A rehabilitation engineering group equips care homes with walking aids, one site at a time. It needs a robotic walker: a four-wheeled rollator that guides an unsteady person along a planned route while they push, helps on ramps and offers a seat, with a portable charger. Twelve are wanted a year.

Every site gets its own routes, software and camera views. Technicians must therefore re-aim cameras, reach the electronics and see the drives without opening a cover. The user must be able to overrule the machine. Switched off, it rolls like a plain rollator. If the user falls away from it, powered motion must end. It works in corridors, wet entrances and on paved paths in dry weather.

The group supplies a mini PC (117 × 112 × 39 mm, 19 V, 40 W, M4 holes on a 100 mm square), a depth camera with a 1/4-20 thread, a bar camera (132 × 32 × 20 mm) and a small camera with two M3 holes 30 mm apart.

| Need | Target |
|---|---|
| Seated user | 150 kg |
| Load on both grips | 1,200 N |
| Tablet at eye level | 0.6 kg |
| Guiding force, sideways at the front end, rolling | 60 N continuous |
| Ramp | 1 in 12: propels itself under a leaning user; stays parked with a seated user |
| Powered speed | 4 km/h |
| Threshold | 20 mm |
| Grip height | adjustable, 780 to 920 mm |
| Seat height | 500 to 680 mm |
| Doorway, rolling straight | 800 mm |
| Room for feet between the rear wheels | 320 mm |
| Mass | walker 28 kg, charger 3 kg |
| Supply | 24 V, about 350 W |
| Running time | 2 h |
| Standard | ISO 11199-2 |
| Cost of parts | €9,000 each; all tooling €3,000 |

## Design

**Guiding someone who pushes**

I start with the 60 N of side force, because it decides the layout. The simplest robot has two driven rear wheels and free casters, and turns by driving one side against the other. A 42 mm motor gives 0.14 N m, and 16:1 planetary and 2.5:1 spur stages at 85 % efficiency make that 4.8 N m at the wheel. On a 155 mm wheel radius that is 31 N. Over a 624 mm track the pair turns the walker with 19 N m, which is only 38 N at front wheels 504 mm ahead. So I steer the casters as well.

Each caster trails by 78 mm, so it still follows by itself when the power is off. The same motor directly on the stem would give 1.9 N m, or 49 N for the pair, which is too little. A toothed belt from 14 to 21 teeth raises this to 2.9 N m and 73 N. It also leaves the stem's top free for a magnet and an absolute angle sensor. I limit the steering peak to 4.9 N m to spare the belt. The wheel can swing at 180 degrees a second.

The steering works while the walker rolls. Standing still, a caster with trail must scrub sideways. With 245 N on the wheel and a friction of 0.6 that takes 11 N m, so it won't turn under a leaning user. I accept that, since guiding happens on the move.

On the ramp, 28 kg needs 23 N. A user who leans straight down with 1,200 N adds 100 N, and 2 % rolling resistance about 30 N. The rear drives give 61 N continuously and about 150 N at their peak, so a full lean is beyond them except for moments. A worm gear would reach the torque in one stage, but it locks when the power fails. Planetary and spur gears turn from the wheel side.

**A lane for the feet**

A gearmotor in line with the axle is 77 mm long and would stand behind a 35 mm axle block. Even without a coupling that leaves 311 mm between the two sides. I put the motor ahead of the axle, beside the block, where a 30-tooth pinion meets a 75-tooth gear on the wheel. Over the screw heads of the housings 359 mm stay free.

The wheel runs on two 6001 bearings on its own stub axle, so the gearhead carries no weight. With 1,200 N on raised grips each rear wheel takes about 480 N. At 44.5 mm from the block that is 21 N m, or 126 MPa in the 12 mm axle. The caster stem has more to do: a seated user puts about 575 N on each front wheel, and the trail makes that 45 N m, or 264 MPa in 12 mm. Both are therefore 42CrMo4. The stem's two bearings lie 54 mm apart and take about 830 N each.

Wheel size follows from the threshold. A 310 mm tyre climbs 20 mm with a push of 0.56 of the load on it; a 200 mm wheel needs 0.75.

The standard makes me keep hand brakes that owe nothing to the motors. A pad on the tyre fails when the tyre is wet. The wheel gear is 94 mm across its pitch circle, so I hollow it out and make its inside an 80 mm drum with two shoes, pulled by wire. A latch on the hand lever parks it.

**Seat, handles and frame**

Each side frame is one 6061 arch of 525 mm radius from caster to rear axle, with an upright for the seat and a leaning post for the handle. If the loaded sling sags 50 mm, it pulls each rail inward with 1470 × 435 / (8 × 50) = 1,600 N. A strut 97 mm below the rails takes this. The upright sees 155 N m at the strut's bolt hole, or 56 MPa. Crossed bars keep the two frames square.

Each grip carries 600 N. With the handle fully raised, the middle of the grip is 215 mm behind the post's foot. That is 129 N m, or 58 MPa in a 35 × 3 mm tube, against about 110 MPa for 6061 as welded. The 22 × 2 mm grip bar sees 104 MPa at its clamp and isn't welded. The load lands 149 mm ahead of the rear axle, so leaning doesn't tip the walker backward.

The inner post slides in an acetal liner and on an acetal plug. A quick-release collar holds the height, and a screw in a groove keeps the handle pointing rearward.

**Twelve a year**

A mould for a 218 mm rim would use up the tooling money several times over, so the 48 rims are sintered in nylon, and their bearing seats and spigots are skimmed on a lathe. The fork arms are curved and tapered; they justify a sand-casting pattern. Most of the rest comes from tube, bar and sheet. The frames' bearing and axle bores are finished after welding. The dowel holes between gear and rim are reamed with the two screwed together, so they stay a pair.

Technicians want to see the drives, so the housings are clear acrylic. A rear housing milled from a block would be mostly chips. I cement eight 10 mm laser-cut frames into a stack, and the first four are notched for the arch. Hoods over the steering motors are built from flat panes.

The electronics box is folded 5052 with acrylic ends and lid, hung ahead of the uprights. It holds the 250 Wh pack, a power board, converters, a small computer and the mini PC. The depth camera, on a ball head, and the bar camera sit on two flat rails with stainless supports, the small camera on a bracket at the box's front edge, and a bought gooseneck carries the tablet. The charger is a separate case with a handle, so its mass stays off the walker.

Each motor has its driver in its own housing. One four-core lead with supply and CAN then serves each corner, instead of phases and encoder wires. The rear leads are clipped under the arches, and the leads of the two cameras on the rails have loose turns round them as slack. A cord on the user pulls a key; two relays in series cut the motor supply, and the motors then brake into a 1 ohm resistor.

I join the side frames through seat, strut and cross bars, then hang the box with its ends open. The forks rise into their heads with the belts already on, and the belts are tensioned before the cases close. Rear drives, wheels and handles follow, then rails and leads. The box's ends go on last; for fuses, the control panel tilts out again.

**Check against the brief**

- **Seated user, 1,200 N on the grips:** the stresses above stay below yield, with 264 MPa in the stem against about 750 for quenched and tempered 42CrMo4, and 58 against 110 in the post. Fatigue of the welds has to be worked out, and the sling must sag well over 25 mm, where the upright would reach 112 MPa; to be tested. A sure hold for the handles is missed: the collar keeps each one's height by friction alone. A spring-loaded pin through both posts must lock it; the drilled inner post has to be worked out.
- **Tablet 0.6 kg at eye level:** missed for someone standing, since the holder's top is at about 1,200 mm. Droop of the gooseneck is to be tested. A stiff mast must carry the tablet up to standing eyes instead; the upper rail has to be checked for it.
- **Guiding force:** met on dry floors, 73 N rolling. The two front wheels of an unladen walker carry about 136 N, so 60 N needs a friction of 0.44; to be tested in wet entrances.
- **Ramp, propelling:** missed for a full lean of 1,200 N, which needs about 150 N against 61 N; met up to about 300 N of lean. The rear motors need at least 2.5 times the continuous torque, which leaves no reserve if the tyres roll harder than the assumed 2 %; their size and current have to be worked out.
- **Ramp, parked:** 11 N m is needed at each wheel, and I estimate 18 N m at the latch's first step; to be tested. The rear wheels carry only 30 % of the seated user, so they need a friction of about 0.26, and more when the front points downhill.
- **Speed:** met, 480 degrees a second is 4.7 km/h.
- **Threshold:** to be tested; about 77 N of push for the front of an unladen walker. A full lean makes that 275 N, beyond the drives' peak of 150 N; how much lean must cross it is a question for the buyer.
- **Grip height:** met, 750 to 950 mm.
- **Seat height:** met, 612 mm at the rails and about 560 mm in a loaded middle. On the box's lid the speaker would reach 581 mm, where the sling's front edge could press on it, so it is stuck to the box's front wall. Whether the loaded sling clears the lid itself, at 550 mm, is to be tested.
- **Doorway:** met, 682 mm over the hub caps. With both casters turned outward the front tyres span 966 mm, so the user must line up first.
- **Room for feet:** met with the present rear motors, 359 mm. The stronger ones and their brakes may deepen each housing by 19 mm at most. A 26 mm stator made 2.5 times as long would take 39 mm, so the motors must grow in diameter instead; whether they then fit has to be worked out.
- **Mass:** estimated at 23 kg and 2.5 kg; adding up all pieces gives nearer 27 kg together. Met either way without the changes listed at the end, for which the walker has about 3.5 kg left; to be weighed with them.
- **Supply:** met in continuous use with the present motors, four at 3 A and 2.7 A of electronics make 353 W. The stronger rear motors could bring this to 570 W or more at full speed, so it has to be worked out again with them. For seconds the present motors may draw 27 A, which with the electronics comes close to the pack's 30 A, so the stronger ones must not raise that peak.
- **Running time:** 250 Wh lasts 2 h at 120 W, of which the electronics take 65 W, but only about 42 minutes at 353 W. The mean draw on a route has to be worked out, and a higher one needs a larger pack; to be tested.
- **Supplied devices, visible drives:** met, with M4 screws on a 100 mm square and 57 W at 19 V for the mini PC, a 1/4-20 stud, a cradle for 132 × 32 × 20 mm, two M3 screws 30 mm apart, and clear acrylic round all four motors.
- **Re-aiming cameras:** missed for two of the three. On its screw alone the depth camera would turn a little but not tilt, so it has a ball head with a locking knob. Held level, it still turns only about 11 degrees to either side before its end meets the lower rail; whether that is enough at every site is to be tested. The bar camera and the small camera need a new bracket for a new angle. Both must get a locking hinge, and their brackets have to be worked out for it.
- **Reaching the electronics:** to be tested, with 50 mm between lid and seat.
- **Overruling it:** to be tested; against 73 N of guiding, the user pushes and pulls with about 74 N on grips 500 mm apart, and 127 N while the steering peaks. If users can't hold that, the steering drivers' limit must come down. The stronger rear motors could also drive forward with 150 N for as long as they run, against 61 N now; whether the user can hold that back, by hand or with the brakes, is to be tested too.
- **Rolling free, stopping after a fall:** to be tested. There is no spring-applied brake, so on a slope a stopped walker creeps until someone uses the hand brakes. Each rear motor needs an electric brake that grips once the pulled key has slowed the walker and frees it when switched off; its torque has to be worked out. After a blown fuse or a cut-off pack it can't grip, and only the hand brakes hold; whether that is enough has to be asked of the buyer.
- **Wet floors, ISO 11199-2:** to be tested.
- **Cost:** not costed; the parts have to be priced against €9,000, and the casting pattern and other tooling against €3,000. Printed rims, flat panes and stock sections serve it.

Four details still worry me: whether a finger can reach the rear gears, the hub cap's catch, the ratio of the brake cable, and the room for a spanner at the brake resistor's nuts. The first needs a test finger, and any opening that lets it touch teeth must be closed. The catch needs a trial print, the ratio has to be worked out from the wire's measured stretch, and if no spanner fits, clinch nuts in the wall must replace the loose ones.

Not yet in the model that follows:

- **Holding up release:** handle pins, motor brakes, stronger rear motors and any gap the finger finds.
- **Due before delivery:** mast, and hinges for the bar camera and the small camera.

design.py (build123d, millimetres) builds the pieces and their assembly, and ends with product, the parts list, where each made piece names the folder of its shop programs. Its other words: bodies: what moves as one, the first standing still; joins: how the copies of a body hold; joints: a tree, each at 0 in the pose drawn; stops: copies that meet at the end of a range; couples: gears, screws, belts and cables; followers: pushed along until they touch; rolls: how it runs on the floor; springs: their two ends; cables: drawn only; order: each copy with the way it comes from, and how far; show: about six seconds of the product at work; along: threaded on before the wire is fixed; beside: lies by the product; carries: the load of its use; yearly: how many are made in a year; spec: the ratings, loads, sizes and flows of such a product; drives: what moves each axis; tools: tool points with their payload; tolerances: datums, sizes and fits that matter, by piece. Part 1 of 4:

FILE: design.py
"""Robotic walker: a 12 inch rollator with two steered casters, two driven rear wheels, a computer box and its charger."""
from functools import cache
from math import acos, asin, atan2, cos, degrees, hypot, pi, radians, sin, sqrt, tan

from build123d import *


# ---------------------------------------------------------------- sizes; x points rearward, the user's left is -y
# Wheels
TYRE_D, TYRE_W, BEAD_D, LUGS = 310, 54, 203, 36
WHEEL_Z = TYRE_D / 2
RIM_D, RIM_W, RIM_INSIDE_D = 218, 34, 176
RIM_FLANGE, BED_FILLET = 5.5, 1  # the flanges are sized for 2.5 bar at most
WELL_D, WELL_W, WELL_FLOOR, WELL_FILLET = 194, 14, 9, 5  # the far side of a bead drops into the well while the near side passes the flange
HUB_D, HUB_W, NODE_W, NODE_R = 36, 42, 36, 24
NODE_SPREAD, NODE_HOLE_D, NODE_DEPTH, INSERT_L = 13, 5, 11, 8  # an insert and a dowel in each node carry the rear wheels' gear
NODE_REAM_D, NODE_REAM_DEPTH = NODE_HOLE_D - 0.02, 13  # the dowel holes are reamed through gear and rim once these are screwed together
RIB_T, RIB_R, RIB_CENTRE = 5, 70, 88
SPOKES_FRONT, SPOKES_REAR = (98, 80), 90
SHAFT_D, BEARING_D, BEARING_W = 12, 28, 8  # 6001 bearings
AXLE_TAP, AXLE_THREAD, RELIEF_W = 20, 17, 3
HEAD_SEAT_D, RIM_SEAT_D, RIM_SPIGOT_D = BEARING_D - 0.02, BEARING_D - 0.08, HUB_D - 0.1
SEAT_DEPTH = BEARING_W + 0.1  # so that the spacer, not the balls, takes the clamping force
CAP_GROOVE_W, CAP_GROOVE, CAP_BARB, CAP_RAMP, CAP_FINGER = 1.45, 0.5, 0.35, 25, 1  # the catch slopes at 45 degrees
SPACER_D, LEAD = 16.5, 0.5  # spacers bear on inner rings only; lead-in chamfer

# Side frames
FRAME_Y, REAR_X, REAR_Y = 250, 20, 312
ARCH_R, ARCH_Z, ARCH_H, ARCH_W, ARCH_CORNER = 525, -150, 35, 32, 12
ARCH_WALL, POST_WALL = 5, 3  # thick for the weld at the post's foot
ARCH_X = REAR_X - sqrt(ARCH_R**2 - (WHEEL_Z - ARCH_Z) ** 2)
BLOCK, BLOCK_W, BLOCK_PCD, BLOCK_TAP, VENT_D = 40, 35, 28, 16, 4
STEER_X, TRAIL, STEER_NOW = -562, 78, 11
ARCH_FROM = degrees(asin((STEER_X + 13 - ARCH_X) / ARCH_R))  # angles from upright, about the arc's centre
AXLE_ANGLE = degrees(asin((REAR_X - ARCH_X) / ARCH_R))
ARCH_TO = AXLE_ANGLE - degrees(asin(BLOCK / 2 / ARCH_R))
POST_X, POST_Z, POST_LEAN, POST_D, POST_EAR = -301, 659, 9, 35, 9
SLIT_W, SLIT_L, POST_VENT_D, POST_VENT_Z, POST_VENT_ANGLE = 2, 32, 3.5, -232, 215
FOOT_OFF = (POST_X - ARCH_X) * cos(radians(POST_LEAN)) - (POST_Z - ARCH_Z) * sin(radians(POST_LEAN))
FOOT_TILT = degrees(asin(FOOT_OFF / (ARCH_R + ARCH_H / 2)))
POST_L = sqrt(hypot(POST_X - ARCH_X, POST_Z - ARCH_Z) ** 2 - FOOT_OFF**2) - sqrt((ARCH_R + ARCH_H / 2) ** 2 - FOOT_OFF**2)
UPRIGHT_X, UPRIGHT_T, UPRIGHT_W, UPRIGHT_Z0, UPRIGHT_Z1 = -365, 25, 30, 360, 583
UPRIGHT_Y = FRAME_Y - POST_D / 2 - UPRIGHT_W / 2
WEB_Z0, WEB_Z1, WEB_T = 440, 545, 10
PACKER_H, PACKER_T = 10, (POST_D - ARCH_W) / 2  # between upright and arch
STRUT, STRUT_Z, STRUT_TAP, STRUT_L = 16, 505, 18, 2 * UPRIGHT_Y - UPRIGHT_W  # takes the pull of the seat, below the loaded sling
BRACE_Y, BRACE_Z0, BRACE_Z1, BRACE_H, BRACE_T, BRACE_END = 215, 376, 563, 20, 15, 13  # the box and the strut keep the frame from folding
BRACE_L = hypot(2 * BRACE_Y, BRACE_Z1 - BRACE_Z0)
BRACE_ANGLE = degrees(atan2(BRACE_Z1 - BRACE_Z0, 2 * BRACE_Y))
BEARER_L, BEARER_W, BEARER_H, BEARER_TAP = 125, 25, 20, 28

# Seat and camera rails
SEAT_Z, SEAT_X0, SEAT_L, SEAT_T, SEAT_BAND, SEAT_SAG, SEAT_WRAP, SEAT_NOTCH = 602, -432, 198, 2, 84, 4, 210, 112
SEAT_LAP, SEAT_LAP_R = 20, 4  # the seam of each sleeve
SEAT_RAIL_D, SEAT_RAIL_BORE, SEAT_RAIL_L, SEAT_RAIL_X = 20, 14.2, 220, -438
SEAT_Y = UPRIGHT_Y
SADDLE_L, SADDLE_W, SADDLE_H, SADDLE_PITCH = 76, 16, 12, 56
SADDLE_X, SEAT_GAP = UPRIGHT_X + UPRIGHT_T / 2, SADDLE_L + 4
EYELET_X, EYELET_Y, EYELET_L, EYELET_W = -385, 62, 18, 8
SUPPORT_D, SUPPORT_WALL, SUPPORT_R, SUPPORT_X, SUPPORT_TOP, SUPPORT_END = 14, 2, 21, -677, 792, -305
CORE_D, CORE_L = 9.5, 86
RAIL_L, RAIL_H, RAIL_T, RAIL_Z, RAIL_PITCH, MOUNT_RISE = 456, 40, 5, (702, 762), 20, 8
RAIL_X = SUPPORT_X - SUPPORT_D / 2
COLLAR_D, COLLAR_L = 26, 14

# Handles
STEM_D, STEM_EAR = 28, 10
STEM_WALL = 4  # thick for the weld under the handle head
GRIP_RISE, GRIP_SLOPE, GRIP_DOWN, GRIP_UP = 246, 5, 143, 60
PLUG_L, PLUG_SPIGOT, PLUG_BORE, PIN_D, PIN_L = 10, 20, 10, 4, 26
STEM_END = GRIP_DOWN + PLUG_L + 0.3 - POST_L  # the arch slopes under the plug
LINER_L, LINER_LIP = -STEM_END - GRIP_UP - 1, 2
LINER_SEAT_D, LINER_SEAT_L = 31, 60  # bored in the top of the outer post; its floor slopes at 45 degrees and leads the plug in
CLAMP_D, CLAMP_SCREW_X, CLAMP_EAR, CLAMP_TURN, CLAMP_LEVER_T = 42, 26, 10, (180, 330), 4
CAM_R, CAM_THROW, CAM_PAST, CAM_SWING, CAM_H, CAM_PIN_D = 7, 1, 10, 100, 12, 7  # shut, the cam stands CAM_PAST beyond its dead centre
CAM_PIN = (CLAMP_SCREW_X, -CLAMP_EAR - CAM_R - CAM_THROW * cos(radians(CAM_PAST)))
# A screw opposite the clamp's slit pins clamp and liner to the outer post, and runs in a groove of the inner post as its key and top stop
KEY_Z, KEY_W, KEY_DEPTH, KEY_L = -5, 5.2, 2, 12
KEY_ANGLES, KEY_SEAT = [(a + 180) % 360 for a in CLAMP_TURN], STEM_D / 2 - KEY_DEPTH + 0.2 + KEY_L
KEYWAY_Z = (KEY_Z - GRIP_UP + 0.1, KEY_Z + GRIP_DOWN + 1)
TICKS, TICK_PITCH, TICK_W, TICK_DEPTH = 19, 10, 1.5, 0.4
BARREL_D, BARREL_L, BAR_D, BAR_WALL, BAR_L = 32, 50, 22, 2, 209
EAR_L, EAR_T, EAR_SLIT, EAR_SCREW, EAR_PITCH, EAR_FILLET = 26, 16, 3, 21, 26, 5.5
WAIST_W, WAIST_DEPTH = 12, 6  # between the two screw bosses
LEVER_ROLL, LEVER_PIVOT, LEVER_SWING, LEVER_NOSE = 10, (33, -24), 21, (10, -77)
LEVER_ANCHOR = (31, -54)  # of the wire
# The yoke's bridge swings under one of three steps of the blade; the treads lie square to the yoke's pull and lock themselves
CATCH_PIVOT, CATCH_PIN_D, CATCH_SWING, CATCH_STEPS, CATCH_R, CATCH_ANGLE, CATCH_TREAD = (56, -18), 4, 5, (10, 14, 18), 41, -58, 2.4

# Casters
HEAD_Z, HEAD_D, HEAD_L, HEAD_SPIGOT_D, HEAD_SKIRT, NOTCH_W, NOTCH_H = 319, 50, 85, 38, 23, 37, 21
CROWN_Z, CROWN_D, CROWN_H, CROWN_FLAT = 302, 44, 16, 18
DOWEL_R, DOWEL_D, DOWEL_DEPTH, STEM_THREAD, STEM_TIP_D = 9.5, 3, 8, 20, 9
FORK_DROP = CROWN_Z + CROWN_H / 2 - WHEEL_Z
FORK_L = hypot(TRAIL, FORK_DROP)
EYE_D, EYE_IN, EYE_OUT = 20, 33, 44
# along the arm: out, down, heading, half thickness, half width
ARM_ROWS = [(16, 0, 0, 6.5, 12), (25, 2, 24, 6.5, 12), (35, 11, 56, 6.8, 12.5), (42, 28, 77, 7, 13), (45, 55, 89, 6.5, 12),
            (44, 90, 94, 5.8, 10.5), (41, 130, 94, 4.8, 8.5), (39, 155, 92, 4.2, 7.5), (38.5, 171, 90, 4, 7)]
BELT_PITCH, BELT_W, BELT_Z, BELT_CENTRES, PULLEY_TEETH = 5, 15, 323, 73.5, (14, 21)  # 235-5GT-15
PULLEY_R = [teeth * BELT_PITCH / pi / 2 - 0.57 for teeth in PULLEY_TEETH]
PULLEY_HUB, PULLEY_W, PULLEY_FLANGE_R, GROOVE_W, GROOVE_DEPTH = 4.5, BELT_W + 1.5, 18, 3, 2.1
HOOD_X, HOOD_Y, HOOD_L, HOOD_W, HOOD_TOP, PANE_T = -9, 72, 68, 70, 459, 4  # from the steering axis, y inboard
CASE_Z, CASE_H, CASE_FLOOR, CASE_POCKET, LUG_T, DECK_T, TIE_PITCH = 315, 28, 4, 44, 4, 10, (54, 56)
TIE_TAP = 13  # the screws go in from inside the hood, so that nothing hangs under the case, where the tyre passes
LUG_Z = CASE_Z + CASE_H
WALL_Z = LUG_Z + LUG_T + DECK_T
WALL_H = HOOD_TOP - PANE_T - WALL_Z
HOOD_VENTS, HOOD_VENT_L, HOOD_VENT_W, HOOD_VENT_PITCH, HOOD_VENT_Z = 3, 30, 3, 14, 388
LID_BLOCK = (16, 8, 10)  # the lid is screwed to two of these, and comes off for the driver's plugs
NOSE_Z, NOSE_FLOOR, NOSE_TOP = 319.5, 2.5, LUG_Z - 2.5  # the belt guard clears the turning fork and the motor's screws
NOSE_END = 8  # from the steering axis; here the guard's front wall ends square, 3 thick
MOTOR_X, TENSION = -11, 2  # the motor slides by TENSION to tighten the belt
MOTOR_Y = sqrt(BELT_CENTRES**2 - MOTOR_X**2)
MOTOR_BEARING = degrees(atan2(MOTOR_Y, MOTOR_X))
STEM_TOP, SENSOR_Z, SENSOR_D, SENSOR_PITCH, SENSOR_PLUG, BOARD_T = 431, 446, 36, 26, 12, 1.6
MAGNET_D, MAGNET_H, MAGNET_SEAT_D, MAGNET_DEPTH, MAGNET_GAP, CHIP_H = 6, 2.5, 6.1, 1.5, 1, 1.75
MAGNET_Z = SENSOR_Z - CHIP_H - MAGNET_GAP - MAGNET_H
TIP_D, TIP_SEAT = 12, 6  # a brass holder keeps the magnet 10 clear of the steel stem
RING_Z, RING_D, CAP_Z, CAP_W, CAP_H, CAP_BORE, SENSOR_WAY_Z = 390, 45, 414, 50, 48, 40, 438

# Gearmotors: 42 mm frame, pilot 25, four M4 on a 35 circle, 8 mm shaft with a flat
MOTOR_D, PILOT_D, MOTOR_PCD, MOTOR_SHAFT_D, MOTOR_SHAFT_L, GEARHEAD_L, STATOR_L = 42, 25, 35, 8, 22, 39, 26
MOTOR_NM, MOTOR_PEAK_NM, GEARHEAD_RATIO, EFFICIENCY = 0.14, 0.35, 16, 0.85
STEER_PEAK_NM = 0.24  # the steering drivers are set to this to spare the belts
DRIVER_W, DRIVER_H, DRIVER_PITCH, DRIVER_Z, DRIVER_SOCKET = 44, 60, 34, 406, -20

# Rear drives, in the plane of the drive plate: u rearward, v up, w outboard
DRIVE_TILT, PLATE_T = 8, 5
DRIVE_U, DRIVE_V, DRIVE_L, DRIVE_H, FRAME_T, FRAMES, NOTCHED, FRAME_WALL = -13, -6, 166, 88, 10, 8, 4, 7
DRIVE_TIES = [(DRIVE_U + i * (DRIVE_L / 2 - 8), DRIVE_V + j * (DRIVE_H / 2 - 8)) for i in (-1, 1) for j in (-1, 1)]
NOTCH_GAP, SEAL_T, SEAL_WAY, DRAIN_D = 1, 8, 7, 4  # foam closes the notch beside the arch, but for the motor lead's way
MODULE, PINION_TEETH, GEAR_TEETH, GEAR_W, BACKLASH, PINION_ANGLE = 1.25, 30, 75, 10, 0.08, 194
GEAR_CENTRES = MODULE * (PINION_TEETH + GEAR_TEETH) / 2
PINION_AT = (GEAR_CENTRES * cos(radians(PINION_ANGLE)), GEAR_CENTRES * sin(radians(PINION_ANGLE)))
PINION_W0, PINION_HUB, PINION_HUB_R, PINION_W = 6, 8, 9, 9.5
WHEEL_W0 = REAR_Y - FRAME_Y - BLOCK_W / 2  # from the drive plate to the wheel's middle
DRUM_D, DRUM_DEPTH, SKIRT_T, SKIRT_W = 80, 12, 3, 5  # the gear is hollow and is the brake's drum; its skirt keeps the grease out
DISC_D, DISC_T, DISC_SEAT_D = 184, 2, 57  # keeps fingers out of the gears from the spokes' side
GUARD_R, GUARD_T, GUARD_H, GUARD_SILL, GUARD_FOOT = (50, 22.5), 3, 18.5, 8, 4  # round gear and pinion
GUARD_EAR_R, GUARD_EARS = 57, (180, 38, -38)  # angles from the pinion
REAR_DRIVER_AT = (32, -6)
LEAD_Y, LEAD_DROP, LEAD_CLIPS = -9, 4.5, (14, 28, 42)  # the motor lead under the arch

# Drum brakes, on the drive plate: x points from the axle along the arm, y up the arch; the arm's inner end is the cam between two shoes
BRAKE_TURN = DRIVE_TILT - ARCH_TO + 90
BRAKE_T, BRAKE_SWING, ARM_W, ARM_NECK, WIRE_H = 14, 3.2, 16, 3.5, 6
BRAKE_WEAR = 8  # the arm swings this much further as the linings wear
ARM_X0, ARM_PIVOT, NECK_X0, NECK_X1, WIRE_X, ARM_X1 = 18, 26, 35.5, 62, 66, 71  # the neck passes under drum and guard
SHOE_R, SHOE_WEB, SHOE_EYE, SHOE_ANGLE, SHOE_FILLET, SHOE_SWING = 37, 10, 9, 159, 5.5, 0.55
LINING_W, LINING_ARC, LINING_GAP = 9, 100, 0.25
BRAKE_POST_D, BRAKE_POST_HEAD, BRAKE_POST_TAP = 12, 15, 9
ANCHOR_D, ANCHOR_L, ANCHOR_Y, RETURN_X = 3, 25, 13, 12.5
RETURN_D, RETURN_WIRE, RETURN_FREE, RETURN_COILS, RETURN_L = 6, 0.7, 18, 13, 2 * ANCHOR_Y - ANCHOR_D  # the spring between the shoes
STOP_Y, STOP_T, STOP_L, STOP_PITCH, FERRULE_D, WIRE_WAY = 34, 12, 28, 18, 5.2, 2.5
SPRING_D, SPRING_WIRE, SPRING_FREE, SPRING_COILS, SPRING_SEAT, FERRULE_L = 8, 0.8, 30, 7, 3, 6
SPRING_L = STOP_Y - STOP_T / 2 - ARM_W / 2 + SPRING_SEAT

# Electronics box; places count from its front bottom edge
BOX_Z, BOX_D, BOX_L, BOX_H, SHEET_T, BEND_R, FLANGE, LIP = 386, 140, 434, 160, 2, 2, 16, 14
BOX_X = UPRIGHT_X - BOX_D
BOX_BAR, BOX_BAR_Z = 12, (22, 148)
BOX_BAR_Y = (BOX_L - BOX_BAR) / 2
END_SCREWS, BAR_TAP = ((17, 123), (33, 107)), 9.5  # in the lower and the upper bar
LID_SCREWS = [(10, y) for y in (-210, -164, -109, 24, 109, 164, 210)] + [(BOX_D - 10, y) for y in (-210, 0, 210)]
LID_SLOTS, LID_WAY = [(x, y) for x in (34, 104) for y in (-85, 135)], (62, 105)
LIP_SCREWS, LIP_SCREW_Z = (-120, 0, 120), 9
FLOOR_WAYS, WAY_D = [(45, -84), (85, -84), (45, 191), (85, 191), (19, 71)], 18  # the plugs pass through
SOCKET_AT, STOP_AT, SWITCH_AT, BUTTONS_AT = (109, 126), (66, 129), (31, 129), [(52, 108), (88, 106)]
LAMPS_AT, LAMP_D, SOCKET_PITCH, PLUG_REACH = [(38 + 13 * i, 67) for i in range(4)], 8, 20, 78
DEVICES = {"Switch": [SWITCH_AT], "Stop": [STOP_AT], "Button": BUTTONS_AT}
NECKS, RING_NUT_H = {"Switch": 20, "Stop": 16, "Button": 12}, 4  # fine threads
BOARD_AT, BOARD_L, BOARD_W, BOARD_PITCH, BOARD_Z = (70, -150), 124, 104, (100, 94), 10  # behind the control panel, clear of the lid's slots
PLUGS = {"battery": (-37, 42), "charge": (-54, 12), "switch": (-24, 12), "stop": (-12, 2.5), "lamps": (-36, -44), "bus": (-16, -44), "resistor": (-16, 24),
         **{f"drive {i}": (6 + 11 * i, -41) for i in range(4)}, **{f"supply {i}": (-45 + 11 * i, -6) for i in range(3)}}
RESISTOR_AT, RESISTOR_PITCH, RESISTOR_FOOT = (-64, 52), (39.7, 21.4), 2.5
BATTERY_AT, BATTERY, STRAP_W, STRAP_FOOT, STRAP_TAB = (70, 2), (76, 134, 70), 30, 16, 25
PAD_L, PAD_T, PAD_GAP = 64, 6, 4  # the strap squeezes the foam by a third
STRAP_PITCH = BATTERY[0] + 2 * SHEET_T + STRAP_FOOT + 2
CONVERTERS_AT, CONVERTER_PITCH = [(56, 97 + 34 * i) for i in range(3)], 52
PC_AT, PC, VESA = (140, 88), (117, 112, 39), 100
SBC_AT, SBC_PITCH, SBC_RISE = (0, 112), (66, 42), 10
IMU_AT, IMU_PITCH = (-95, 112), 30
FAN_AT, FAN_PITCH = (-150, 66), 50
BACK_SLOTS, BACK_SLOT_PITCH, BACK_SLOT_L, BACK_SLOT_W = 4, 11, 36, 6.5  # in each vent of the back wall; a slot passes the cutter that breaks its outer edge
SPEAKER_AT = (0, 92)  # y and z on the front wall, clear of the loaded seat

# Cameras and tablet holder
DEPTH_Y, SHELF_Z, SHELF_L, SHELF_W, SHELF_H, SHELF_PITCH, TRIPOD_X = -8, 648, 58, 60, 72, 44, 36
BALL_H, BALL_STUD = 40, 6  # the ball head under the depth camera
FACE_AT, FACE_TILT, FACE_BODY, FACE_PITCH = (-688, 114, 806), 50, (32, 132, 20), 60
CRADLE_LIP = 2  # of the back strip, over the camera's edge
TONGUE_Y, TONGUE_W, TONGUE_X, TONGUE_L, TONGUE_DROOP, TONGUE_SCREWS = 16, 76, (-12, 16), 48, 20, [(9, -22), (9, 22)]
MARKER_AT, MARKER_PITCH = 28, 30
NECK_D, NECK_RIB, NECK_STUD = 14, 6, 10
NECK = [(-712, 200, 801), (-749, 196, 802), (-830, 188, 815), (-903, 179, 848), (-951, 172, 887), (-974, 165, 934), (-976, 158, 980),
        (-956, 151, 1024), (-914, 144, 1062), (-847, 135, 1094), (-802, 128, 1102), (-752, 123, 1103)]
HOLDER_LEAN = 15

# Charger
CHARGER_AT, CHARGER_TURN, CHARGER_L, CHARGER_W, CHARGER_H, FOOT_H = (-152, -731), -32.5, 266, 140, 143, 3
SIDE_L, SIDE_Y, SIDE_TAB, TAB_X, TAB_INSET, ENDPANE_Z, SIDE_WINDOW = 250, 66, 20, 109, 10, 45, (196, 105)
PANE_L, PANE_H = 226, 137
PANE_SCREWS = [(i * 105, z) for i in (-1, 1) for z in (-60, 0, 60)] + [(0, 60)]
CORNER_SCREWS = [(i * TAB_X, j * (SIDE_Y - TAB_INSET)) for i in (-1, 1) for j in (-1, 1)]
ENDPANE_SCREWS = [(i * (SIDE_Y - TAB_INSET), j * ENDPANE_Z) for i in (-1, 1) for j in (-1, 1)]
VENTS, VENT_PITCH, HANDLE_PITCH = 18, 11.5, 96
MODULE_PITCH, EARTH_AT, OUTLET_Z, INLET_Z = (130, 60), (104, 25), 42, -10

# Standard fasteners: head diameter and height; nuts: across flats, hexagon height, whole height
HEADS = {"ISO4762": {3: (5.5, 3), 4: (7, 4), 5: (8.5, 5), 8: (13, 8)}, "ISO10642": {4: (8.96, 2.48), 5: (11.2, 3.1)}, "TAPPING": {2.2: (4.2, 1.8)},
         "ISO7380": {3: (5.7, 1.65), 4: (7.6, 2.2), 5: (9.5, 2.75), 6: (10.5, 3.3), 8: (14, 4.4)}}
NUTS = {3: (5.5, 2.4, 4), 4: (7, 3.2, 3.2), 5: (8, 4.7, 6.2), 6: (10, 5.2, 7), 8: (13, 6.8, 9.2), 10: (16, 8.4, 11.4), 12: (18, 10.8, 14.4)}
CLINCH_BODY, CLINCH_HOLE, CLINCH_SHANK = {3: (6.3, 1.5), 4: (7.9, 2)}, {3: 4.2, 4: 5.4}, 0.9
CLEAR = {3: 3.4, 4: 4.5, 5: 5.5, 6: 6.6, 8: 8.5}

UP = (Align.CENTER, Align.CENTER, Align.MIN)
CUT = Mode.SUBTRACT
X, Y, Z = Vector(1, 0, 0), Vector(0, 1, 0), Vector(0, 0, 1)


# ---------------------------------------------------------------- features
def polar(r, angle):
    return r * cos(radians(angle)), r * sin(radians(angle))


def swung(point, angle, about=(0, 0)):
    return tuple((Vector(point) - Vector(about)).rotate(Axis.Z, angle) + Vector(about))[:2]


def grid(dx, dy, at=(0, 0)):
    return [(at[0] + i * dx / 2, at[1] + j * dy / 2) for i in (-1, 1) for j in (-1, 1)]


def outline(points, plane=Plane.XY, radius=0):
    with BuildSketch(plane) as sketch:
        Polygon(*points, align=None)
        if radius:
            fillet(sketch.vertices(), radius)
    return sketch.sketch


def turn(*points, mode=Mode.ADD):
    """Revolves (radius, z) points about Z."""
    revolve(outline(points, Plane.XZ), Axis.Z, mode=mode)


def rod(at, along, d, length, mode=Mode.ADD):
    with Locations(Plane(at, z_dir=along)):
        Cylinder(d / 2, length, align=UP, mode=mode)


def hole(at, along, d, depth):
    rod(at, along, d, depth, CUT)


def holes(points, d, depth, z=0):
    with Locations(*[(x, y, z) for x, y in points]):
        Cylinder(d / 2, depth, align=UP, mode=CUT)


def countersinks(points, d, z, way):
    """For ISO 10642 heads in the face at z; way is the direction into the piece."""
    across, high = HEADS["ISO10642"][d]
    with Locations(*[Plane((x, y, z), z_dir=Z * way) for x, y in points]):
        Cone(across / 2, d / 2, high, align=UP, mode=CUT)


def slab(x0, x1, y0, y1, z0, z1, radius=0, mode=Mode.ADD):
    extrude(outline([(x0, y0), (x1, y0), (x1, y1), (x0, y1)], Plane.XY.offset(z0), radius), z1 - z0, dir=Z, mode=mode)


def folded(points, plane=Plane.XZ):
    """The section of a bent sheet; the points run along its middle."""
    with BuildSketch(plane) as sketch:
        with BuildLine():
            FilletPolyline(*points, radius=BEND_R + SHEET_T / 2)
        trace(line_width=SHEET_T)
    return sketch.sketch


def teeth(count, z=0):
    """Involute spur teeth of 20 degrees, one of them on X."""
    pitch = MODULE * count / 2
    base, tip, root = pitch * cos(radians(20)), pitch + MODULE, pitch - 1.25 * MODULE
    roll = lambda r: tan(acos(min(base / r, 1))) - acos(min(base / r, 1))
    half = lambda r: degrees((pi * MODULE / 2 - BACKLASH) / 2 / pitch + roll(pitch) - roll(r))
    with BuildSketch(Plane.XY.offset(z)) as sketch:
        with BuildLine():
            for i in range(count):
                a, b = 360 * i / count, 360 * (i + 1) / count
                for way in (-1, 1):
                    ThreePointArc(*[polar(r, a + way * half(r)) for r in (root, pitch, tip)])
                RadiusArc(polar(tip, a - half(tip)), polar(tip, a + half(tip)), -tip)
                RadiusArc(polar(root, a + half(root)), polar(root, b - half(root)), -root)
        make_face()
    return sketch.sketch


def sleeve(outer, bore, length, edge=0.3):
    with BuildPart() as piece:
        turn((bore / 2 + edge, 0), (outer / 2 - edge, 0), (outer / 2, edge), (outer / 2, length - edge), (outer / 2 - edge, length),
             (bore / 2 + edge, length), (bore / 2, length - edge), (bore / 2, edge))
    return piece.part


def pane(length, width, thickness=PANE_T, at=(0, 0), bores=(), radius=1):
    """A flat rectangle with rows of holes: (points, diameter)."""
    with BuildPart() as piece:
        with BuildSketch():
            with Locations(at):
                RectangleRounded(length, width, radius)
            for points, d in bores:
                with Locations(*points):
                    Circle(d / 2, mode=CUT)
        extrude(amount=thickness)
    return piece.part


# ---------------------------------------------------------------- side frames
def arch_section(plane, wall=0):
    with BuildSketch(plane) as sketch:
        RectangleRounded(ARCH_W, ARCH_H, ARCH_CORNER)
        if wall:
            RectangleRounded(ARCH_W - 2 * wall, ARCH_H - 2 * wall, ARCH_CORNER - wall, mode=CUT)
    return sketch.sketch


def on_arch(angle, r=ARCH_R):
    """A point of the arch, from the centre of its arc."""
    return Vector(r * sin(radians(angle)), 0, r * cos(radians(angle)))


def make_arch():
    with BuildPart() as arch:
        revolve(arch_section(Plane(on_arch(ARCH_FROM), x_dir=Y, z_dir=on_arch(ARCH_FROM + 90)), ARCH_WALL), Axis.Y, ARCH_TO - ARCH_FROM)
        hole((STEER_X - ARCH_X, 0, 0), Z, HEAD_D, 2 * ARCH_R)  # cope for the caster head
        hole(on_arch(0, ARCH_R - ARCH_H / 2 - 1), Z, VENT_D, 2 * ARCH_WALL)  # weld vent
    return arch.part


def make_caster_head():
    seat, spigot, shoulder = HEAD_SEAT_D / 2, HEAD_SPIGOT_D / 2, RING_Z - HEAD_Z
    with BuildPart() as head:
        turn((19.5, 0), (22.5, 0), (HEAD_D / 2, 16), (HEAD_D / 2, 61), (23, shoulder), (spigot, shoulder), (spigot, HEAD_L - LEAD),
             (spigot - LEAD, HEAD_L), (seat + LEAD, HEAD_L), (seat, HEAD_L - LEAD), (seat, HEAD_L - SEAT_DEPTH), (12, HEAD_L - SEAT_DEPTH),
             (12, HEAD_SKIRT + BEARING_W), (seat, HEAD_SKIRT + BEARING_W), (seat, HEAD_SKIRT + LEAD), (seat + LEAD, HEAD_SKIRT), (19.5, HEAD_SKIRT))
        slab(0, HEAD_D, -NOTCH_W / 2, NOTCH_W / 2, 0, NOTCH_H, mode=CUT)  # the belt's way
    return head.part


BLOCK_TURN = DRIVE_TILT - ARCH_TO  # the block's X, seen in the drive plate
BLOCK_SCREWS = [polar(BLOCK_PCD / 2, a) for a in (45, 135, 225, 315)]
MOTOR_SCREWS = [polar(MOTOR_PCD / 2, a) for a in (45, 135, 225, 315)]


def make_axle_block():
    with BuildPart() as block:
        slab(-BLOCK / 2, BLOCK / 2, -BLOCK / 2, BLOCK / 2, -BLOCK_W, 0)
        hole((0, 0, 0), -Z, SHAFT_D, BLOCK_W)
        holes(BLOCK_SCREWS, 5, BLOCK_TAP, -BLOCK_TAP)
    return block.part


POST_ARC = -Z * POST_L - on_arch(FOOT_TILT, ARCH_R + ARCH_H / 2)  # the centre of the arch's arc, from the top of the post


def make_outer_post():
    seat = LINER_SEAT_D / 2
    with BuildPart() as post:
        rod((0, 0, 0), -Z, POST_D, POST_L + POST_EAR)
        hole((0, 0, 0), -Z, POST_D - 2 * POST_WALL, POST_L + POST_EAR)
        turn((0, 0), (seat, 0), (seat, -LINER_SEAT_L), (0, -LINER_SEAT_L - seat), mode=CUT)
        revolve(arch_section(Plane(POST_ARC + on_arch(FOOT_TILT - 5), x_dir=Y, z_dir=on_arch(FOOT_TILT + 85))), Axis(POST_ARC, Y), 10, mode=CUT)
        with BuildSketch(Plane.XZ):
            SlotOverall(2 * SLIT_L, SLIT_W, rotation=90)
        extrude(amount=POST_D, mode=CUT)
        hole((0, 0, POST_VENT_Z), polar(1, POST_VENT_ANGLE), POST_VENT_D, POST_D)
        for angle in KEY_ANGLES:  # one for the left side and one for the right
            hole((0, 0, KEY_Z), polar(1, angle), KEY_W, POST_D)
    return post.part


def make_upright():
    with BuildPart() as upright:
        slab(-UPRIGHT_T / 2, UPRIGHT_T / 2, -UPRIGHT_W / 2, UPRIGHT_W / 2, UPRIGHT_Z0, UPRIGHT_Z1)
        hole((0, -UPRIGHT_W / 2, STRUT_Z), Y, CLEAR[6], UPRIGHT_W)
        for z in (BRACE_Z0, BRACE_Z1):
            hole((-UPRIGHT_T / 2, UPRIGHT_Y - BRACE_Y, z), X, CLEAR[8], UPRIGHT_T)
        for z in BOX_BAR_Z:
            hole((-UPRIGHT_T / 2, UPRIGHT_Y - BOX_BAR_Y, BOX_Z + z), X, CLEAR[4], UPRIGHT_T)
    return upright.part


def make_packer():
    return pane(UPRIGHT_T, PACKER_H, PACKER_T)


def make_seat_strut():
    with BuildPart() as strut:
        Box(STRUT, STRUT_L, STRUT)
        for way in (-1, 1):
            hole((0, way * STRUT_L / 2, 0), -Y * way, 6, STRUT_TAP)
    return strut.part


def make_lead_clip():
    """Its taped foot lies on z = 0; the lead runs along X."""
    with BuildPart() as clip:
        with BuildSketch(Plane.YZ):
            add(outline([(4, 0), (LEAD_Y + 3, 0), (LEAD_Y + 3, -2), (4, -2)]))
            with Locations((LEAD_Y, -LEAD_DROP)):
                Circle(4.4)
                Circle(3.1, mode=CUT)
                Rectangle(3, 5, align=(Align.CENTER, Align.MAX), mode=CUT)
        extrude(amount=6, both=True)
    return clip.part


def make_post_web():
    reach = lambda z: POST_X - (POST_Z - z) * tan(radians(POST_LEAN)) + 2 - UPRIGHT_X - UPRIGHT_T
    with BuildPart() as web:
        extrude(outline([(0, 0), (reach(WEB_Z0), 0), (reach(WEB_Z1), WEB_Z1 - WEB_Z0), (0, WEB_Z1 - WEB_Z0)]), WEB_T)
    return web.part


def make_saddle():
    with BuildPart() as saddle:
        Box(SADDLE_L, SADDLE_W, SADDLE_H, align=UP)
        hole((-SADDLE_L / 2, 0, SEAT_Z - UPRIGHT_Z1), X, SEAT_RAIL_D, SADDLE_L)
        holes([(-SADDLE_PITCH / 2, 0), (SADDLE_PITCH / 2, 0)], CLEAR[5], SADDLE_H)
    return saddle.part


TIES = grid(*TIE_PITCH, (HOOD_X, HOOD_Y))


def make_motor_lug():
    with BuildPart() as lug:
        with BuildSketch():
            with Locations((HOOD_X, HOOD_Y)):
                RectangleRounded(HOOD_L, HOOD_W, 2)
            Polygon((-20, 10), (13, 10), (13, HOOD_Y), (-20, HOOD_Y), align=None)
            Circle(HEAD_D / 2, mode=CUT)
            with Locations((MOTOR_X, MOTOR_Y)):  # slots to tension the belt
                SlotOverall(PILOT_D + 0.2 + TENSION, PILOT_D + 0.2, rotation=MOTOR_BEARING, mode=CUT)
                with Locations(*MOTOR_SCREWS):
                    SlotOverall(CLEAR[4] + TENSION, CLEAR[4], rotation=MOTOR_BEARING, mode=CUT)
            with Locations(*TIES):
                Circle(CLEAR[3] / 2, mode=CUT)
        extrude(amount=LUG_T)
    return lug.part


def make_cross_bar():
    with BuildPart() as bar:
        with BuildSketch(Plane.YZ):
            Rectangle(BRACE_H, BRACE_T)
        extrude(amount=BRACE_L / 2 + BRACE_END, both=True)
        holes([(i * BRACE_L / 2, 0) for i in (-1, 0, 1)], CLEAR[8], BRACE_T, -BRACE_T / 2)
    return bar.part


def make_brace_spacer():
    return sleeve(18, CLEAR[8], BRACE_T)


def make_bearer():
    with BuildPart() as bearer:
        slab(-BEARER_L, 0, -BEARER_W / 2, BEARER_W / 2, -BEARER_H / 2, BEARER_H / 2)
        hole((0, 0, 0), -X, 8, BEARER_TAP)
    return bearer.part


# ---------------------------------------------------------------- seat and rails
SEAT_BEND_R = 40
SEAT_OVER = SEAT_Y - SEAT_BAND / 2 - (SEAT_BEND_R + SEAT_T + SEAT_RAIL_D / 2) * sin(radians(SEAT_SAG))
SEAT_RUN = SEAT_OVER / cos(radians(SEAT_SAG))  # the straight between the middle band and a rail
SEAT_LOW = (SEAT_RAIL_D / 2 + SEAT_BEND_R + SEAT_T) * cos(radians(SEAT_SAG)) - SEAT_BEND_R - SEAT_T - SEAT_RUN * sin(radians(SEAT_SAG))
SEAT_BACK = SEAT_WRAP - 180  # the seam bends back by this to lie under the sling
SEAT_FLAP = (SEAT_RAIL_D / 2 * (1 + cos(radians(SEAT_BACK))) - (SEAT_LAP_R + SEAT_T) * (1 - cos(radians(SEAT_BACK))) - 0.1) / sin(radians(SEAT_BACK))


def make_seat():
    """A sling with a sewn sleeve round each rail; X across, Z along the rails."""
    with BuildPart() as seat:
        with BuildSketch():
            with BuildLine():
                band = Line((0, SEAT_LOW + SEAT_T / 2), (SEAT_BAND / 2, SEAT_LOW + SEAT_T / 2))
                sag = JernArc(band @ 1, band % 1, SEAT_BEND_R + SEAT_T / 2, SEAT_SAG)
                run = Line(sag @ 1, sag @ 1 + sag % 1 * SEAT_RUN)
                wrap = JernArc(run @ 1, run % 1, (SEAT_RAIL_D + SEAT_T) / 2, -SEAT_WRAP)
                flap = Line(wrap @ 1, wrap @ 1 + wrap % 1 * SEAT_FLAP)
                back = JernArc(flap @ 1, flap % 1, SEAT_LAP_R + SEAT_T / 2, SEAT_BACK)
                Line(back @ 1, back @ 1 + back % 1 * SEAT_LAP)
            trace(line_width=SEAT_T)
        extrude(amount=SEAT_L)
        rim = [polar(30, 90 + SEAT_SAG - a) for a in (SEAT_NOTCH, 180)]
        notch = [(0, 0), *rim, (-70, -30), (-70, SEAT_RAIL_D / 2 - 70 * tan(radians(SEAT_SAG)) - 0.02)]
        notch.append((0, SEAT_RAIL_D / 2 - 0.02))
        extrude(outline([(SEAT_Y + x, y) for x, y in notch], Plane.XY.offset(SADDLE_X - SEAT_X0)), SEAT_GAP / 2, both=True, mode=CUT)
        with BuildSketch(Plane(EYELET_ON_SEAT)):
            SlotOverall(EYELET_L, EYELET_W)
        extrude(amount=2 * SEAT_T, both=True, mode=CUT)
        mirror(about=Plane.YZ)
    return seat.part


EYELET_RISE = (EYELET_Y - SEAT_BAND / 2) * tan(radians(SEAT_SAG)) - (SEAT_BEND_R + SEAT_T) * (1 / cos(radians(SEAT_SAG)) - 1)
EYELET_ON_SEAT = Location(Plane((EYELET_Y, SEAT_LOW + EYELET_RISE, EYELET_X - SEAT_X0), x_dir=Z, z_dir=(*polar(1, 90 + SEAT_SAG), 0)))


def make_seat_band():
    return pane(SEAT_L, SEAT_BAND - 2, 1.5)


def make_eyelet():
    with BuildPart() as eyelet:
        for z, thickness, grow in ((-0.8, 0.8, 6), (0, SEAT_T, 0), (SEAT_T, 0.8, 6)):
            with BuildSketch(Plane.XY.offset(z)):
                SlotOverall(EYELET_L + grow, EYELET_W + grow)
                SlotOverall(EYELET_L - 1.6, EYELET_W - 1.6, mode=CUT)
            extrude(amount=thickness)
    return eyelet.part


def make_seat_rail():
    with BuildPart() as rail:
        rod((0, 0, 0), X, SEAT_RAIL_D, SEAT_RAIL_L)
        hole((0, 0, 0), X, SEAT_RAIL_BORE, SEAT_RAIL_L)
        for i in (-1, 1):
            hole((SADDLE_X - SEAT_RAIL_X + i * SADDLE_PITCH / 2, 0, 0), -Z, CLEAR[5], SEAT_RAIL_D / 2)
    return rail.part


RAIL_BOLTS_Z = [z + i * RAIL_PITCH / 2 for z in RAIL_Z for i in (-1, 1)]


def make_rail_support():
    """The origin is where its two legs' axes cross."""
    with BuildPart() as support:
        with BuildLine(Plane.XZ) as path:
            FilletPolyline((SUPPORT_END - SUPPORT_X, 0), (0, 0), (0, SUPPORT_TOP - SEAT_Z), radius=SUPPORT_R)  # bend radius
        with BuildSketch(Plane.YZ.offset(SUPPORT_END - SUPPORT_X)):
            Circle(SUPPORT_D / 2)
            Circle(SUPPORT_D / 2 - SUPPORT_WALL, mode=CUT)
        sweep(path=path.line)
        for z in RAIL_BOLTS_Z:
            hole((-SUPPORT_D / 2, 0, z - SEAT_Z), X, CLEAR[5], SUPPORT_D)
        holes([(SADDLE_X - SUPPORT_X + i * SADDLE_PITCH / 2, 0) for i in (-1, 1)], CLEAR[5], SUPPORT_D, -SUPPORT_D / 2)
    return support.part


CORE_SCREWS = [(SADDLE_X - SUPPORT_END + i * SADDLE_PITCH / 2, 0) for i in (-1, 1)]


def make_support_core():
    """The nut of both saddle screws; it is welded into the support's rear end."""
    with BuildPart() as core:
        rod((0, 0, 0), -X, CORE_D, CORE_L)
        holes(CORE_SCREWS, 5, CORE_D, -CORE_D / 2)
    return core.part


def tube_plug(outer, bore):
    with BuildPart() as plug:
        turn((0, -10), (bore / 2 - 0.8, -10), (bore / 2 + 0.04, -9), (bore / 2 + 0.04, 0), (outer / 2, 0), (outer / 2, 1), (outer / 2 - 1, 2), (0, 2))
    return plug.part


def make_rail_plug():
    return tube_plug(SEAT_RAIL_D, SEAT_RAIL_BORE)


def make_support_plug():
    return tube_plug(SUPPORT_D, SUPPORT_D - 2 * SUPPORT_WALL)


def make_rail_collar():
    with BuildPart() as collar:
        add(sleeve(COLLAR_D, SUPPORT_D + 0.1, COLLAR_L, LEAD))
        hole((0, 0, COLLAR_L / 2), X, 4, COLLAR_D / 2)
    return collar.part


def camera_rail(middle, pitch):
    """X across the walker, Z forward."""
    with BuildPart() as rail:
        Box(RAIL_L, RAIL_H, RAIL_T, align=UP)
        holes(grid(2 * SEAT_Y, RAIL_PITCH), CLEAR[5], RAIL_T)
        holes([(-middle + i * pitch / 2, MOUNT_RISE) for i in (-1, 1)], 4, RAIL_T)
    return rail.part


def make_lower_rail():
    return camera_rail(DEPTH_Y, SHELF_PITCH)


def make_upper_rail():
    return camera_rail(FACE_AT[1], FACE_PITCH)


# ---------------------------------------------------------------- handles
def inner_post(inboard, key_angle):
    """The origin is the top of the outer post; the height ticks face inboard."""
    bar = on_arch(90 + GRIP_SLOPE - POST_LEAN, 1)
    with BuildPart() as post:
        rod((0, 0, STEM_END), Z, STEM_D, GRIP_RISE - STEM_EAR - STEM_END)
        hole((0, 0, STEM_END), Z, STEM_D - 2 * STEM_WALL, GRIP_RISE - STEM_END)
        hole(Z * GRIP_RISE - bar * STEM_D, bar, BARREL_D, 2 * STEM_D)
        with Locations(*[(0, inboard * STEM_D / 2, z) for z in TICKS_Z]):
            Box(STEM_D, 2 * TICK_DEPTH, TICK_W, mode=CUT)
        hole((-STEM_D / 2, 0, STEM_END + PLUG_SPIGOT / 2), X, PIN_D, STEM_D)
        with BuildSketch(Plane((*polar(STEM_D / 2, key_angle), 0), x_dir=Z, z_dir=polar(1, key_angle))):
            with Locations((sum(KEYWAY_Z) / 2, 0)):
                SlotCenterToCenter(KEYWAY_Z[1] - KEYWAY_Z[0], KEY_W)
        extrude(amount=-KEY_DEPTH, mode=CUT)
    return post.part


TICKS_Z = [GRIP_DOWN + TICK_PITCH * (1 - i) for i in range(TICKS)]


def make_left_inner_post():
    return inner_post(1, KEY_ANGLES[0])


def make_right_inner_post():
    return inner_post(-1, KEY_ANGLES[1])


def make_guide_plug():
    guide, spigot = POST_D / 2 - POST_WALL - 0.2, STEM_D / 2 - STEM_WALL - 0.1
    with BuildPart() as plug:
        turn((PLUG_BORE / 2, -PLUG_L), (guide - 1, -PLUG_L), (guide, 1 - PLUG_L), (guide, 0), (spigot, 0), (spigot, PLUG_SPIGOT - 1), (spigot - 1, PLUG_SPIGOT), (PLUG_BORE / 2, PLUG_SPIGOT))
        hole((-STEM_D / 2, 0, PLUG_SPIGOT / 2), X, PIN_D, STEM_D)
    return plug.part


def make_spring_pin():
    return sleeve(PIN_D + 0.04, PIN_D - 1.6, PIN_L)


def make_post_liner():
    r, bore = LINER_SEAT_D / 2 - 0.05, STEM_D / 2 + 0.1
    with BuildPart() as liner:
        turn((bore, -LINER_L), (r - 0.3, -LINER_L), (r, 0.3 - LINER_L), (r, 0), (POST_D / 2 - 0.2, 0), (POST_D / 2 - 0.2, LINER_LIP), (bore, LINER_LIP))
        hole((0, 0, KEY_Z), -X, KEY_W, POST_D)
    return liner.part


def make_post_clamp():
    r = CLAMP_D / 2
    with BuildPart() as clamp:
        turn((0, -8), (r, -8), (r, 6), (r - 2, 8), (0, 8))
        slab(12, 32, -CLAMP_EAR, CLAMP_EAR, -CAM_H / 2, CAM_H / 2, 3)
        rod((0, 0, KEY_Z), -X, 10, KEY_SEAT)
        turn((0, -12), (POST_D / 2, -12), (POST_D / 2, LINER_LIP), (STEM_D / 2, LINER_LIP), (STEM_D / 2, 8), (0, 8), mode=CUT)
        slab(0, 33, -1, 1, -8, 8, mode=CUT)
        hole((CLAMP_SCREW_X, -CLAMP_EAR, 0), Y, CLEAR[5], 2 * CLAMP_EAR)
        hole((0, 0, KEY_Z), -X, 5, KEY_SEAT)
    return clamp.part


def make_clamp_lever():
    """Its cam turns on a barrel nut and presses the clamp's ear; shut, it lies on the collar."""
    pin, shank = Vector(CAM_PIN), 2.5
    with BuildPart() as lever:
        with BuildSketch():
            with BuildLine():
                bow = CenterArc((0, 0), (CLAMP_D + CLAMP_LEVER_T) / 2, -120, 45)
                TangentArc(bow @ 0, polar(26, -138), tangent=-(bow % 0))
                TangentArc(bow @ 1, pin + (-2, -2.5), tangent=bow % 1)
            trace(line_width=CLAMP_LEVER_T)
            with Locations(pin + polar(CAM_THROW, 90 - CAM_PAST)):
                Circle(CAM_R)
            with Locations(pin):
                Circle(CAM_PIN_D / 2 + 0.05, mode=CUT)
        extrude(amount=CAM_H / 2, both=True)
        way = [*[swung((x, -shank), 90 - CAM_SWING) for x in (0, 10)], (10, 10), (-shank - 0.2, 10), (-shank - 0.2, 0)]  # the screw ends the lever's swing
        extrude(outline(way, Plane(pin)), shank + 0.1, both=True, mode=CUT)
    return lever.part


def make_clamp_pin():
    with BuildPart() as pin:
        Cylinder(CAM_PIN_D / 2, CAM_H)
        hole((0, -CAM_PIN_D / 2, 0), Y, 5, CAM_PIN_D)
    return pin.part


def handle_head_outline():
    with BuildSketch() as sketch:
        Circle(BARREL_D / 2)
        Rectangle(EAR_L, EAR_T, align=(Align.MIN, Align.CENTER))
        fillet(sketch.vertices().filter_by_position(Axis.X, 1, EAR_L - 1), EAR_FILLET)
        fillet(sketch.vertices().filter_by_position(Axis.X, EAR_L - 1, EAR_L), 1)
    return sketch.sketch


def make_handle_head():
    with BuildPart() as head:
        extrude(handle_head_outline(), BARREL_L / 2, both=True)
        hole((0, 0, -BARREL_L / 2), Z, BAR_D + 0.05, BARREL_L)
        slab(0, EAR_L, -EAR_SLIT / 2, EAR_SLIT / 2, -BARREL_L / 2, BARREL_L / 2, mode=CUT)
        slab(EAR_L - WAIST_DEPTH, EAR_L, -EAR_T, EAR_T, -WAIST_W / 2, WAIST_W / 2, mode=CUT)
        for i in (-1, 1):
            hole((EAR_SCREW, 0, i * EAR_PITCH / 2), Y, CLEAR[4], EAR_T / 2)
            hole((EAR_SCREW, 0, i * EAR_PITCH / 2), -Y, 4, EAR_T / 2)
    return head.part

def make_grip_bar():
    with BuildPart() as bar:
        rod((-BARREL_L / 2, 0, 0), X, BAR_D, BAR_L)
        hole((-BARREL_L / 2, 0, 0), X, BAR_D - 2 * BAR_WALL, BAR_L)
    return bar.part


def make_bar_plug():
    with BuildPart() as plug:
        turn((0, -12), (8, -12), (9.04, -11), (9.04, 0), (13, 0), (13, 2), (12, 3), (9.5, 3), (9, 1.5), (3, 1.5), (3, 3), (0, 3))
    return plug.part


def make_grip():
    with BuildPart() as grip:
        for x, wide, high in ((63, 15.5, 15.5), (90, 16, 15.5), (120, 18, 15.5), (150, 21, 15), (172, 20, 14.5), (184, 16, 14.5)):
            with BuildSketch(Plane.YZ.offset(x)):
                with Locations((15.5 - wide, 0)):
                    Ellipse(wide + 0.1, high)
        loft()
        hole((0, 0, 0), X, BAR_D, BAR_L)
    return grip.part


def make_grip_end():
    with BuildPart() as end:
        turn((0, 0), (15, 0), (15, 8), (13.5, 11), (10, 12), (0, 12))
    return end.part


def make_lever_perch():
    nose = Vector(LEVER_NOSE[0], 0, LEVER_NOSE[1])
    with BuildPart() as perch:
        extrude(outline([(26, -8), (42, -8), (43, -30), (42, -58), (24, -68), (14, -61), (20, -30), (26, -19)], Plane.XZ, 2), 7, both=True)
        extrude(outline([(40, -13), (58, -13), (60, -18), (58, -23), (40, -26)], Plane.XZ, 1), 7, both=True)  # the yoke's lug
        rod((CATCH_PIVOT[0], -15, CATCH_PIVOT[1]), Y, CATCH_PIN_D, 30)
        rod((26, 0, 0), X, 29, 16)
        hole((0, 0, 0), X, BAR_D, 50)
        slab(25, 50, -3.2, 3.2, -80, -15, mode=CUT)
        rod((LEVER_PIVOT[0], -9, LEVER_PIVOT[1]), Y, 5, 18)
        for way in (-1, 1):
            rod((LEVER_PIVOT[0], way * 7, LEVER_PIVOT[1]), Y * way, 10, 2)
            hole((LEVER_PIVOT[0], way * 9, LEVER_PIVOT[1]), -Y * way, 3, 1.5)
        for x, z in ((22.5, -27), (20, -40)):  # the heads of the clamp screw and the reach screw
            rod((x + 1, 0, z), (-5, 0, 1), 6, 5)
        rod(nose, (1, 0, 2), 8, 18)  # cable adjuster
        rod(nose + Vector(4, 0, 8), (1, 0, 2), 12, 4)
    return perch.part


CATCH_EDGE = Vector(LEVER_PIVOT) + polar(CATCH_R, CATCH_ANGLE)  # of the yoke's bridge, when it has caught


def make_lever_blade():
    steps = [swung(CATCH_EDGE + (x, 0), -angle, LEVER_PIVOT) for angle in CATCH_STEPS for x in (CATCH_TREAD, 0)]
    heel = swung(CATCH_EDGE + (0, -1.6), -CATCH_STEPS[-1], LEVER_PIVOT)
    with BuildPart() as blade:
        side = [(26, -22), (28, -17), (39, -17), (42, -43), (48, -46), (68, -47), (82, -46), (90, -52), (80, -56), (52, -57), (42, -62), (25, -64), (25, -40)]
        extrude(outline(side, Plane.XZ, 1), 3, both=True)
        extrude(outline([(55, -56), *steps, heel, (26, -63.8), (40, -55)], Plane.XZ), 3, both=True)
        with BuildSketch(Plane.XZ):
            with BuildLine():
                Spline((80, -53), (92, -47), (108, -48), (135, -61), (160, -77))
            trace(line_width=7)
        extrude(amount=5.5, both=True)
        with Locations((161, 0, -78)):
            Sphere(7)
        hole((LEVER_PIVOT[0], -5, LEVER_PIVOT[1]), Y, 5.1, 10)
    return blade.part


CATCH_PEGS = [(52, -5), (52, 5)]


def make_lever_yoke():
    """A stirrup round bar and blade; the red catch on top and the trigger below swing its bridge under the blade."""
    bridge = [swung(CATCH_EDGE + corner, CATCH_SWING, CATCH_PIVOT) for corner in ((40, -3), (0, 0), (0, -15))]
    with BuildPart() as yoke:
        side = [(42, 18), (59, 18), (61, -14), (61, -22), (57, -31), (58, -48), (66, -54), (77, -50), (87, -60), (70, -63), (48, -67), (40, -60), (42, -30)]
        extrude(outline(side, Plane.XZ, 1), 15, both=True)
        hole((0, 0, 0), X, BAR_D + 3, 90)
        extrude(outline([(30, -9), (95, -9), *bridge, (30, -75)], Plane.XZ), 7.3, both=True, mode=CUT)
        for way in (-1, 1):
            slab(30, 90, *sorted((way * 11, way * 16)), -70, -26, mode=CUT)
        with BuildSketch(Plane.XZ):
            with Locations((51, 2)):
                RectangleRounded(9, 18, 1)
            with Locations((47.5, -43), (52, -43)):
                SlotOverall(9, 2, rotation=90)
            with Locations(CATCH_PIVOT):
                Circle(CATCH_PIN_D / 2 + 0.05)
        extrude(amount=15, both=True, mode=CUT)
        holes(CATCH_PEGS, 4, 4, 14)
    return yoke.part


def make_parking_catch():
    with BuildPart() as catch:
        extrude(outline([(32, 16), (40, 18), (60, 18), (62, 24), (52, 24), (49, 22), (38, 22), (31, 19)], Plane.XZ), 10, both=True)
        for x, y in CATCH_PEGS:
            rod((x, y, 14.5), Z, 4.02, 3.5)
    return catch.part


# ---------------------------------------------------------------- wheels
WELL = [(BEAD_D / 2, WELL_W / 2), (WELL_D / 2, WELL_FLOOR / 2)]


def round_bead_seats(section):
    corners = section.vertices().filter_by_position(Axis.X, BEAD_D / 2 - 0.1, BEAD_D / 2 + 0.1).sort_by(Axis.Y)
    fillet([corners[0], corners[-1]], BED_FILLET)


def round_well(section):
    fillet(section.vertices().filter_by_position(Axis.X, WELL_D / 2 - 0.1, WELL_D / 2 + 0.1), WELL_FILLET)


def make_tyre():
    r = TYRE_W / 2
    middle, bead = TYRE_D / 2 - r, RIM_W / 2 - RIM_FLANGE
    wall = sqrt(r**2 - (middle - RIM_D / 2) ** 2)
    with BuildPart() as tyre:
        with BuildSketch(Plane.XZ) as section:
            with BuildLine():
                side = [(RIM_D / 2, wall), (RIM_D / 2, bead), (BEAD_D / 2, bead), *WELL]  # the tube fills the well
                Polyline(*side, *[(x, -z) for x, z in reversed(side)])
                ThreePointArc((RIM_D / 2, -wall), (TYRE_D / 2, 0), (RIM_D / 2, wall))
            make_face()
            round_bead_seats(section)
            round_well(section)
            with Locations((middle + 1.5, 0)):
                Circle(r - 6, mode=CUT)
            with Locations((middle, 0)):
                for angle in (-46, -11, 11, 46):
                    with Locations(Rot(0, 0, angle) * Pos(r, 0)):
                        Rectangle(4.4, 2.4, mode=CUT)
        revolve(axis=Axis.Z)
        for angle, step in ((-62, 0), (-28.5, 0.5), (28.5, 0), (62, 0.5)):
            with Locations(*[Rot(0, 0, (i + step) * 360 / LUGS) * Pos(middle, 0, 0) * Rot(0, -angle, 0) * Pos(r, 0, 0) for i in range(LUGS)]):
                Box(5.6, 8, 16 if abs(angle) < 45 else 15, mode=CUT)
        rod((*polar(BEAD_D / 2 + 1, 60), 0), (*polar(-1, 60), 0), 8, 30)  # valve
    return tyre.part


NODE_SCREWS, NODE_DOWELS = ([polar(NODE_R, a + way * NODE_SPREAD) for a in (0, 120, 240)] for way in (-1, 1))


def make_rim():
    seat, bead, flange, hub, spigot, node = RIM_SEAT_D / 2, RIM_W / 2 - RIM_FLANGE, RIM_W / 2, HUB_W / 2, RIM_SPIGOT_D / 2, NODE_W / 2
    with BuildPart() as rim:
        with BuildSketch():
            with PolarLocations(RIB_CENTRE, 3, 60):
                Circle(RIB_R + RIB_T / 2)
            Circle(NODE_R + 7)
            with PolarLocations(RIB_CENTRE, 3, 60):
                Circle(RIB_R - RIB_T / 2, mode=CUT)
            Circle(BEAD_D / 2 - 3, mode=Mode.INTERSECT)
        extrude(amount=NODE_W / 2, both=True)
        turn((0, -NODE_W / 2), (31, -NODE_W / 2), (62, -12), (100, -14), (100, 14), (62, 12), (31, NODE_W / 2), (0, NODE_W / 2), mode=Mode.INTERSECT)
        with BuildSketch(Plane.XZ) as section:
            with BuildLine():
                Polyline((100, flange), (RIM_D / 2, flange), (RIM_D / 2, bead), (BEAD_D / 2, bead), (BEAD_D / 2, -bead), (RIM_D / 2, -bead), (RIM_D / 2, -flange), (100, -flange))
                ThreePointArc((100, -flange), (RIM_INSIDE_D / 2, 0), (100, flange))
            make_face()
            round_bead_seats(section)
        revolve(axis=Axis.Z)
        with BuildSketch(Plane.XZ) as well:
            Polygon(*WELL, *[(r, -z) for r, z in reversed(WELL)], (RIM_D / 2, 0), align=None)
            round_well(well)
        revolve(axis=Axis.Z, mode=CUT)
        turn((0, -hub), (spigot - LEAD, -hub), (spigot, LEAD - hub), (spigot, hub - LEAD), (spigot - LEAD, hub), (0, hub))
        bore = [(11, hub - SEAT_DEPTH), (seat, hub - SEAT_DEPTH), (seat, hub - LEAD), (seat + LEAD, hub), (0, hub)]
        turn(*bore, *[(r, -z) for r, z in reversed(bore)], mode=CUT)
        turn((spigot, node), (spigot - CAP_GROOVE, node), (spigot - CAP_GROOVE, node + CAP_GROOVE_W), (spigot, node + CAP_GROOVE_W + CAP_GROOVE), mode=CUT)  # for the hub cap
        holes(NODE_SCREWS, NODE_HOLE_D, NODE_DEPTH, -node)  # for the rear wheels' gear
        holes(NODE_DOWELS, NODE_REAM_D, NODE_REAM_DEPTH, -node)
        hole((*polar(85, 60), 0), (*polar(1, 60), 0), 8.2, 20)  # for the valve
    return rim.part


def make_outer_ring():
    return sleeve(BEARING_D, 17.7, BEARING_W)


def make_inner_ring():
    return sleeve(17.1, SHAFT_D, BEARING_W)


def make_hub_spacer():
    return sleeve(SPACER_D, SHAFT_D + 0.2, HUB_W - 2 * BEARING_W)


def make_fork_spacer():
    return sleeve(SPACER_D, SHAFT_D + 0.2, EYE_IN - HUB_W / 2)


def make_front_axle():
    with BuildPart() as axle:
        end, r = EYE_IN - 0.3, SHAFT_D / 2
        turn((0, -end), (r - LEAD, -end), (r, LEAD - end), (r, end - LEAD), (r - LEAD, end), (0, end))
        for way in (-1, 1):
            hole((0, 0, way * end), -Z * way, 8, AXLE_TAP)
    return axle.part
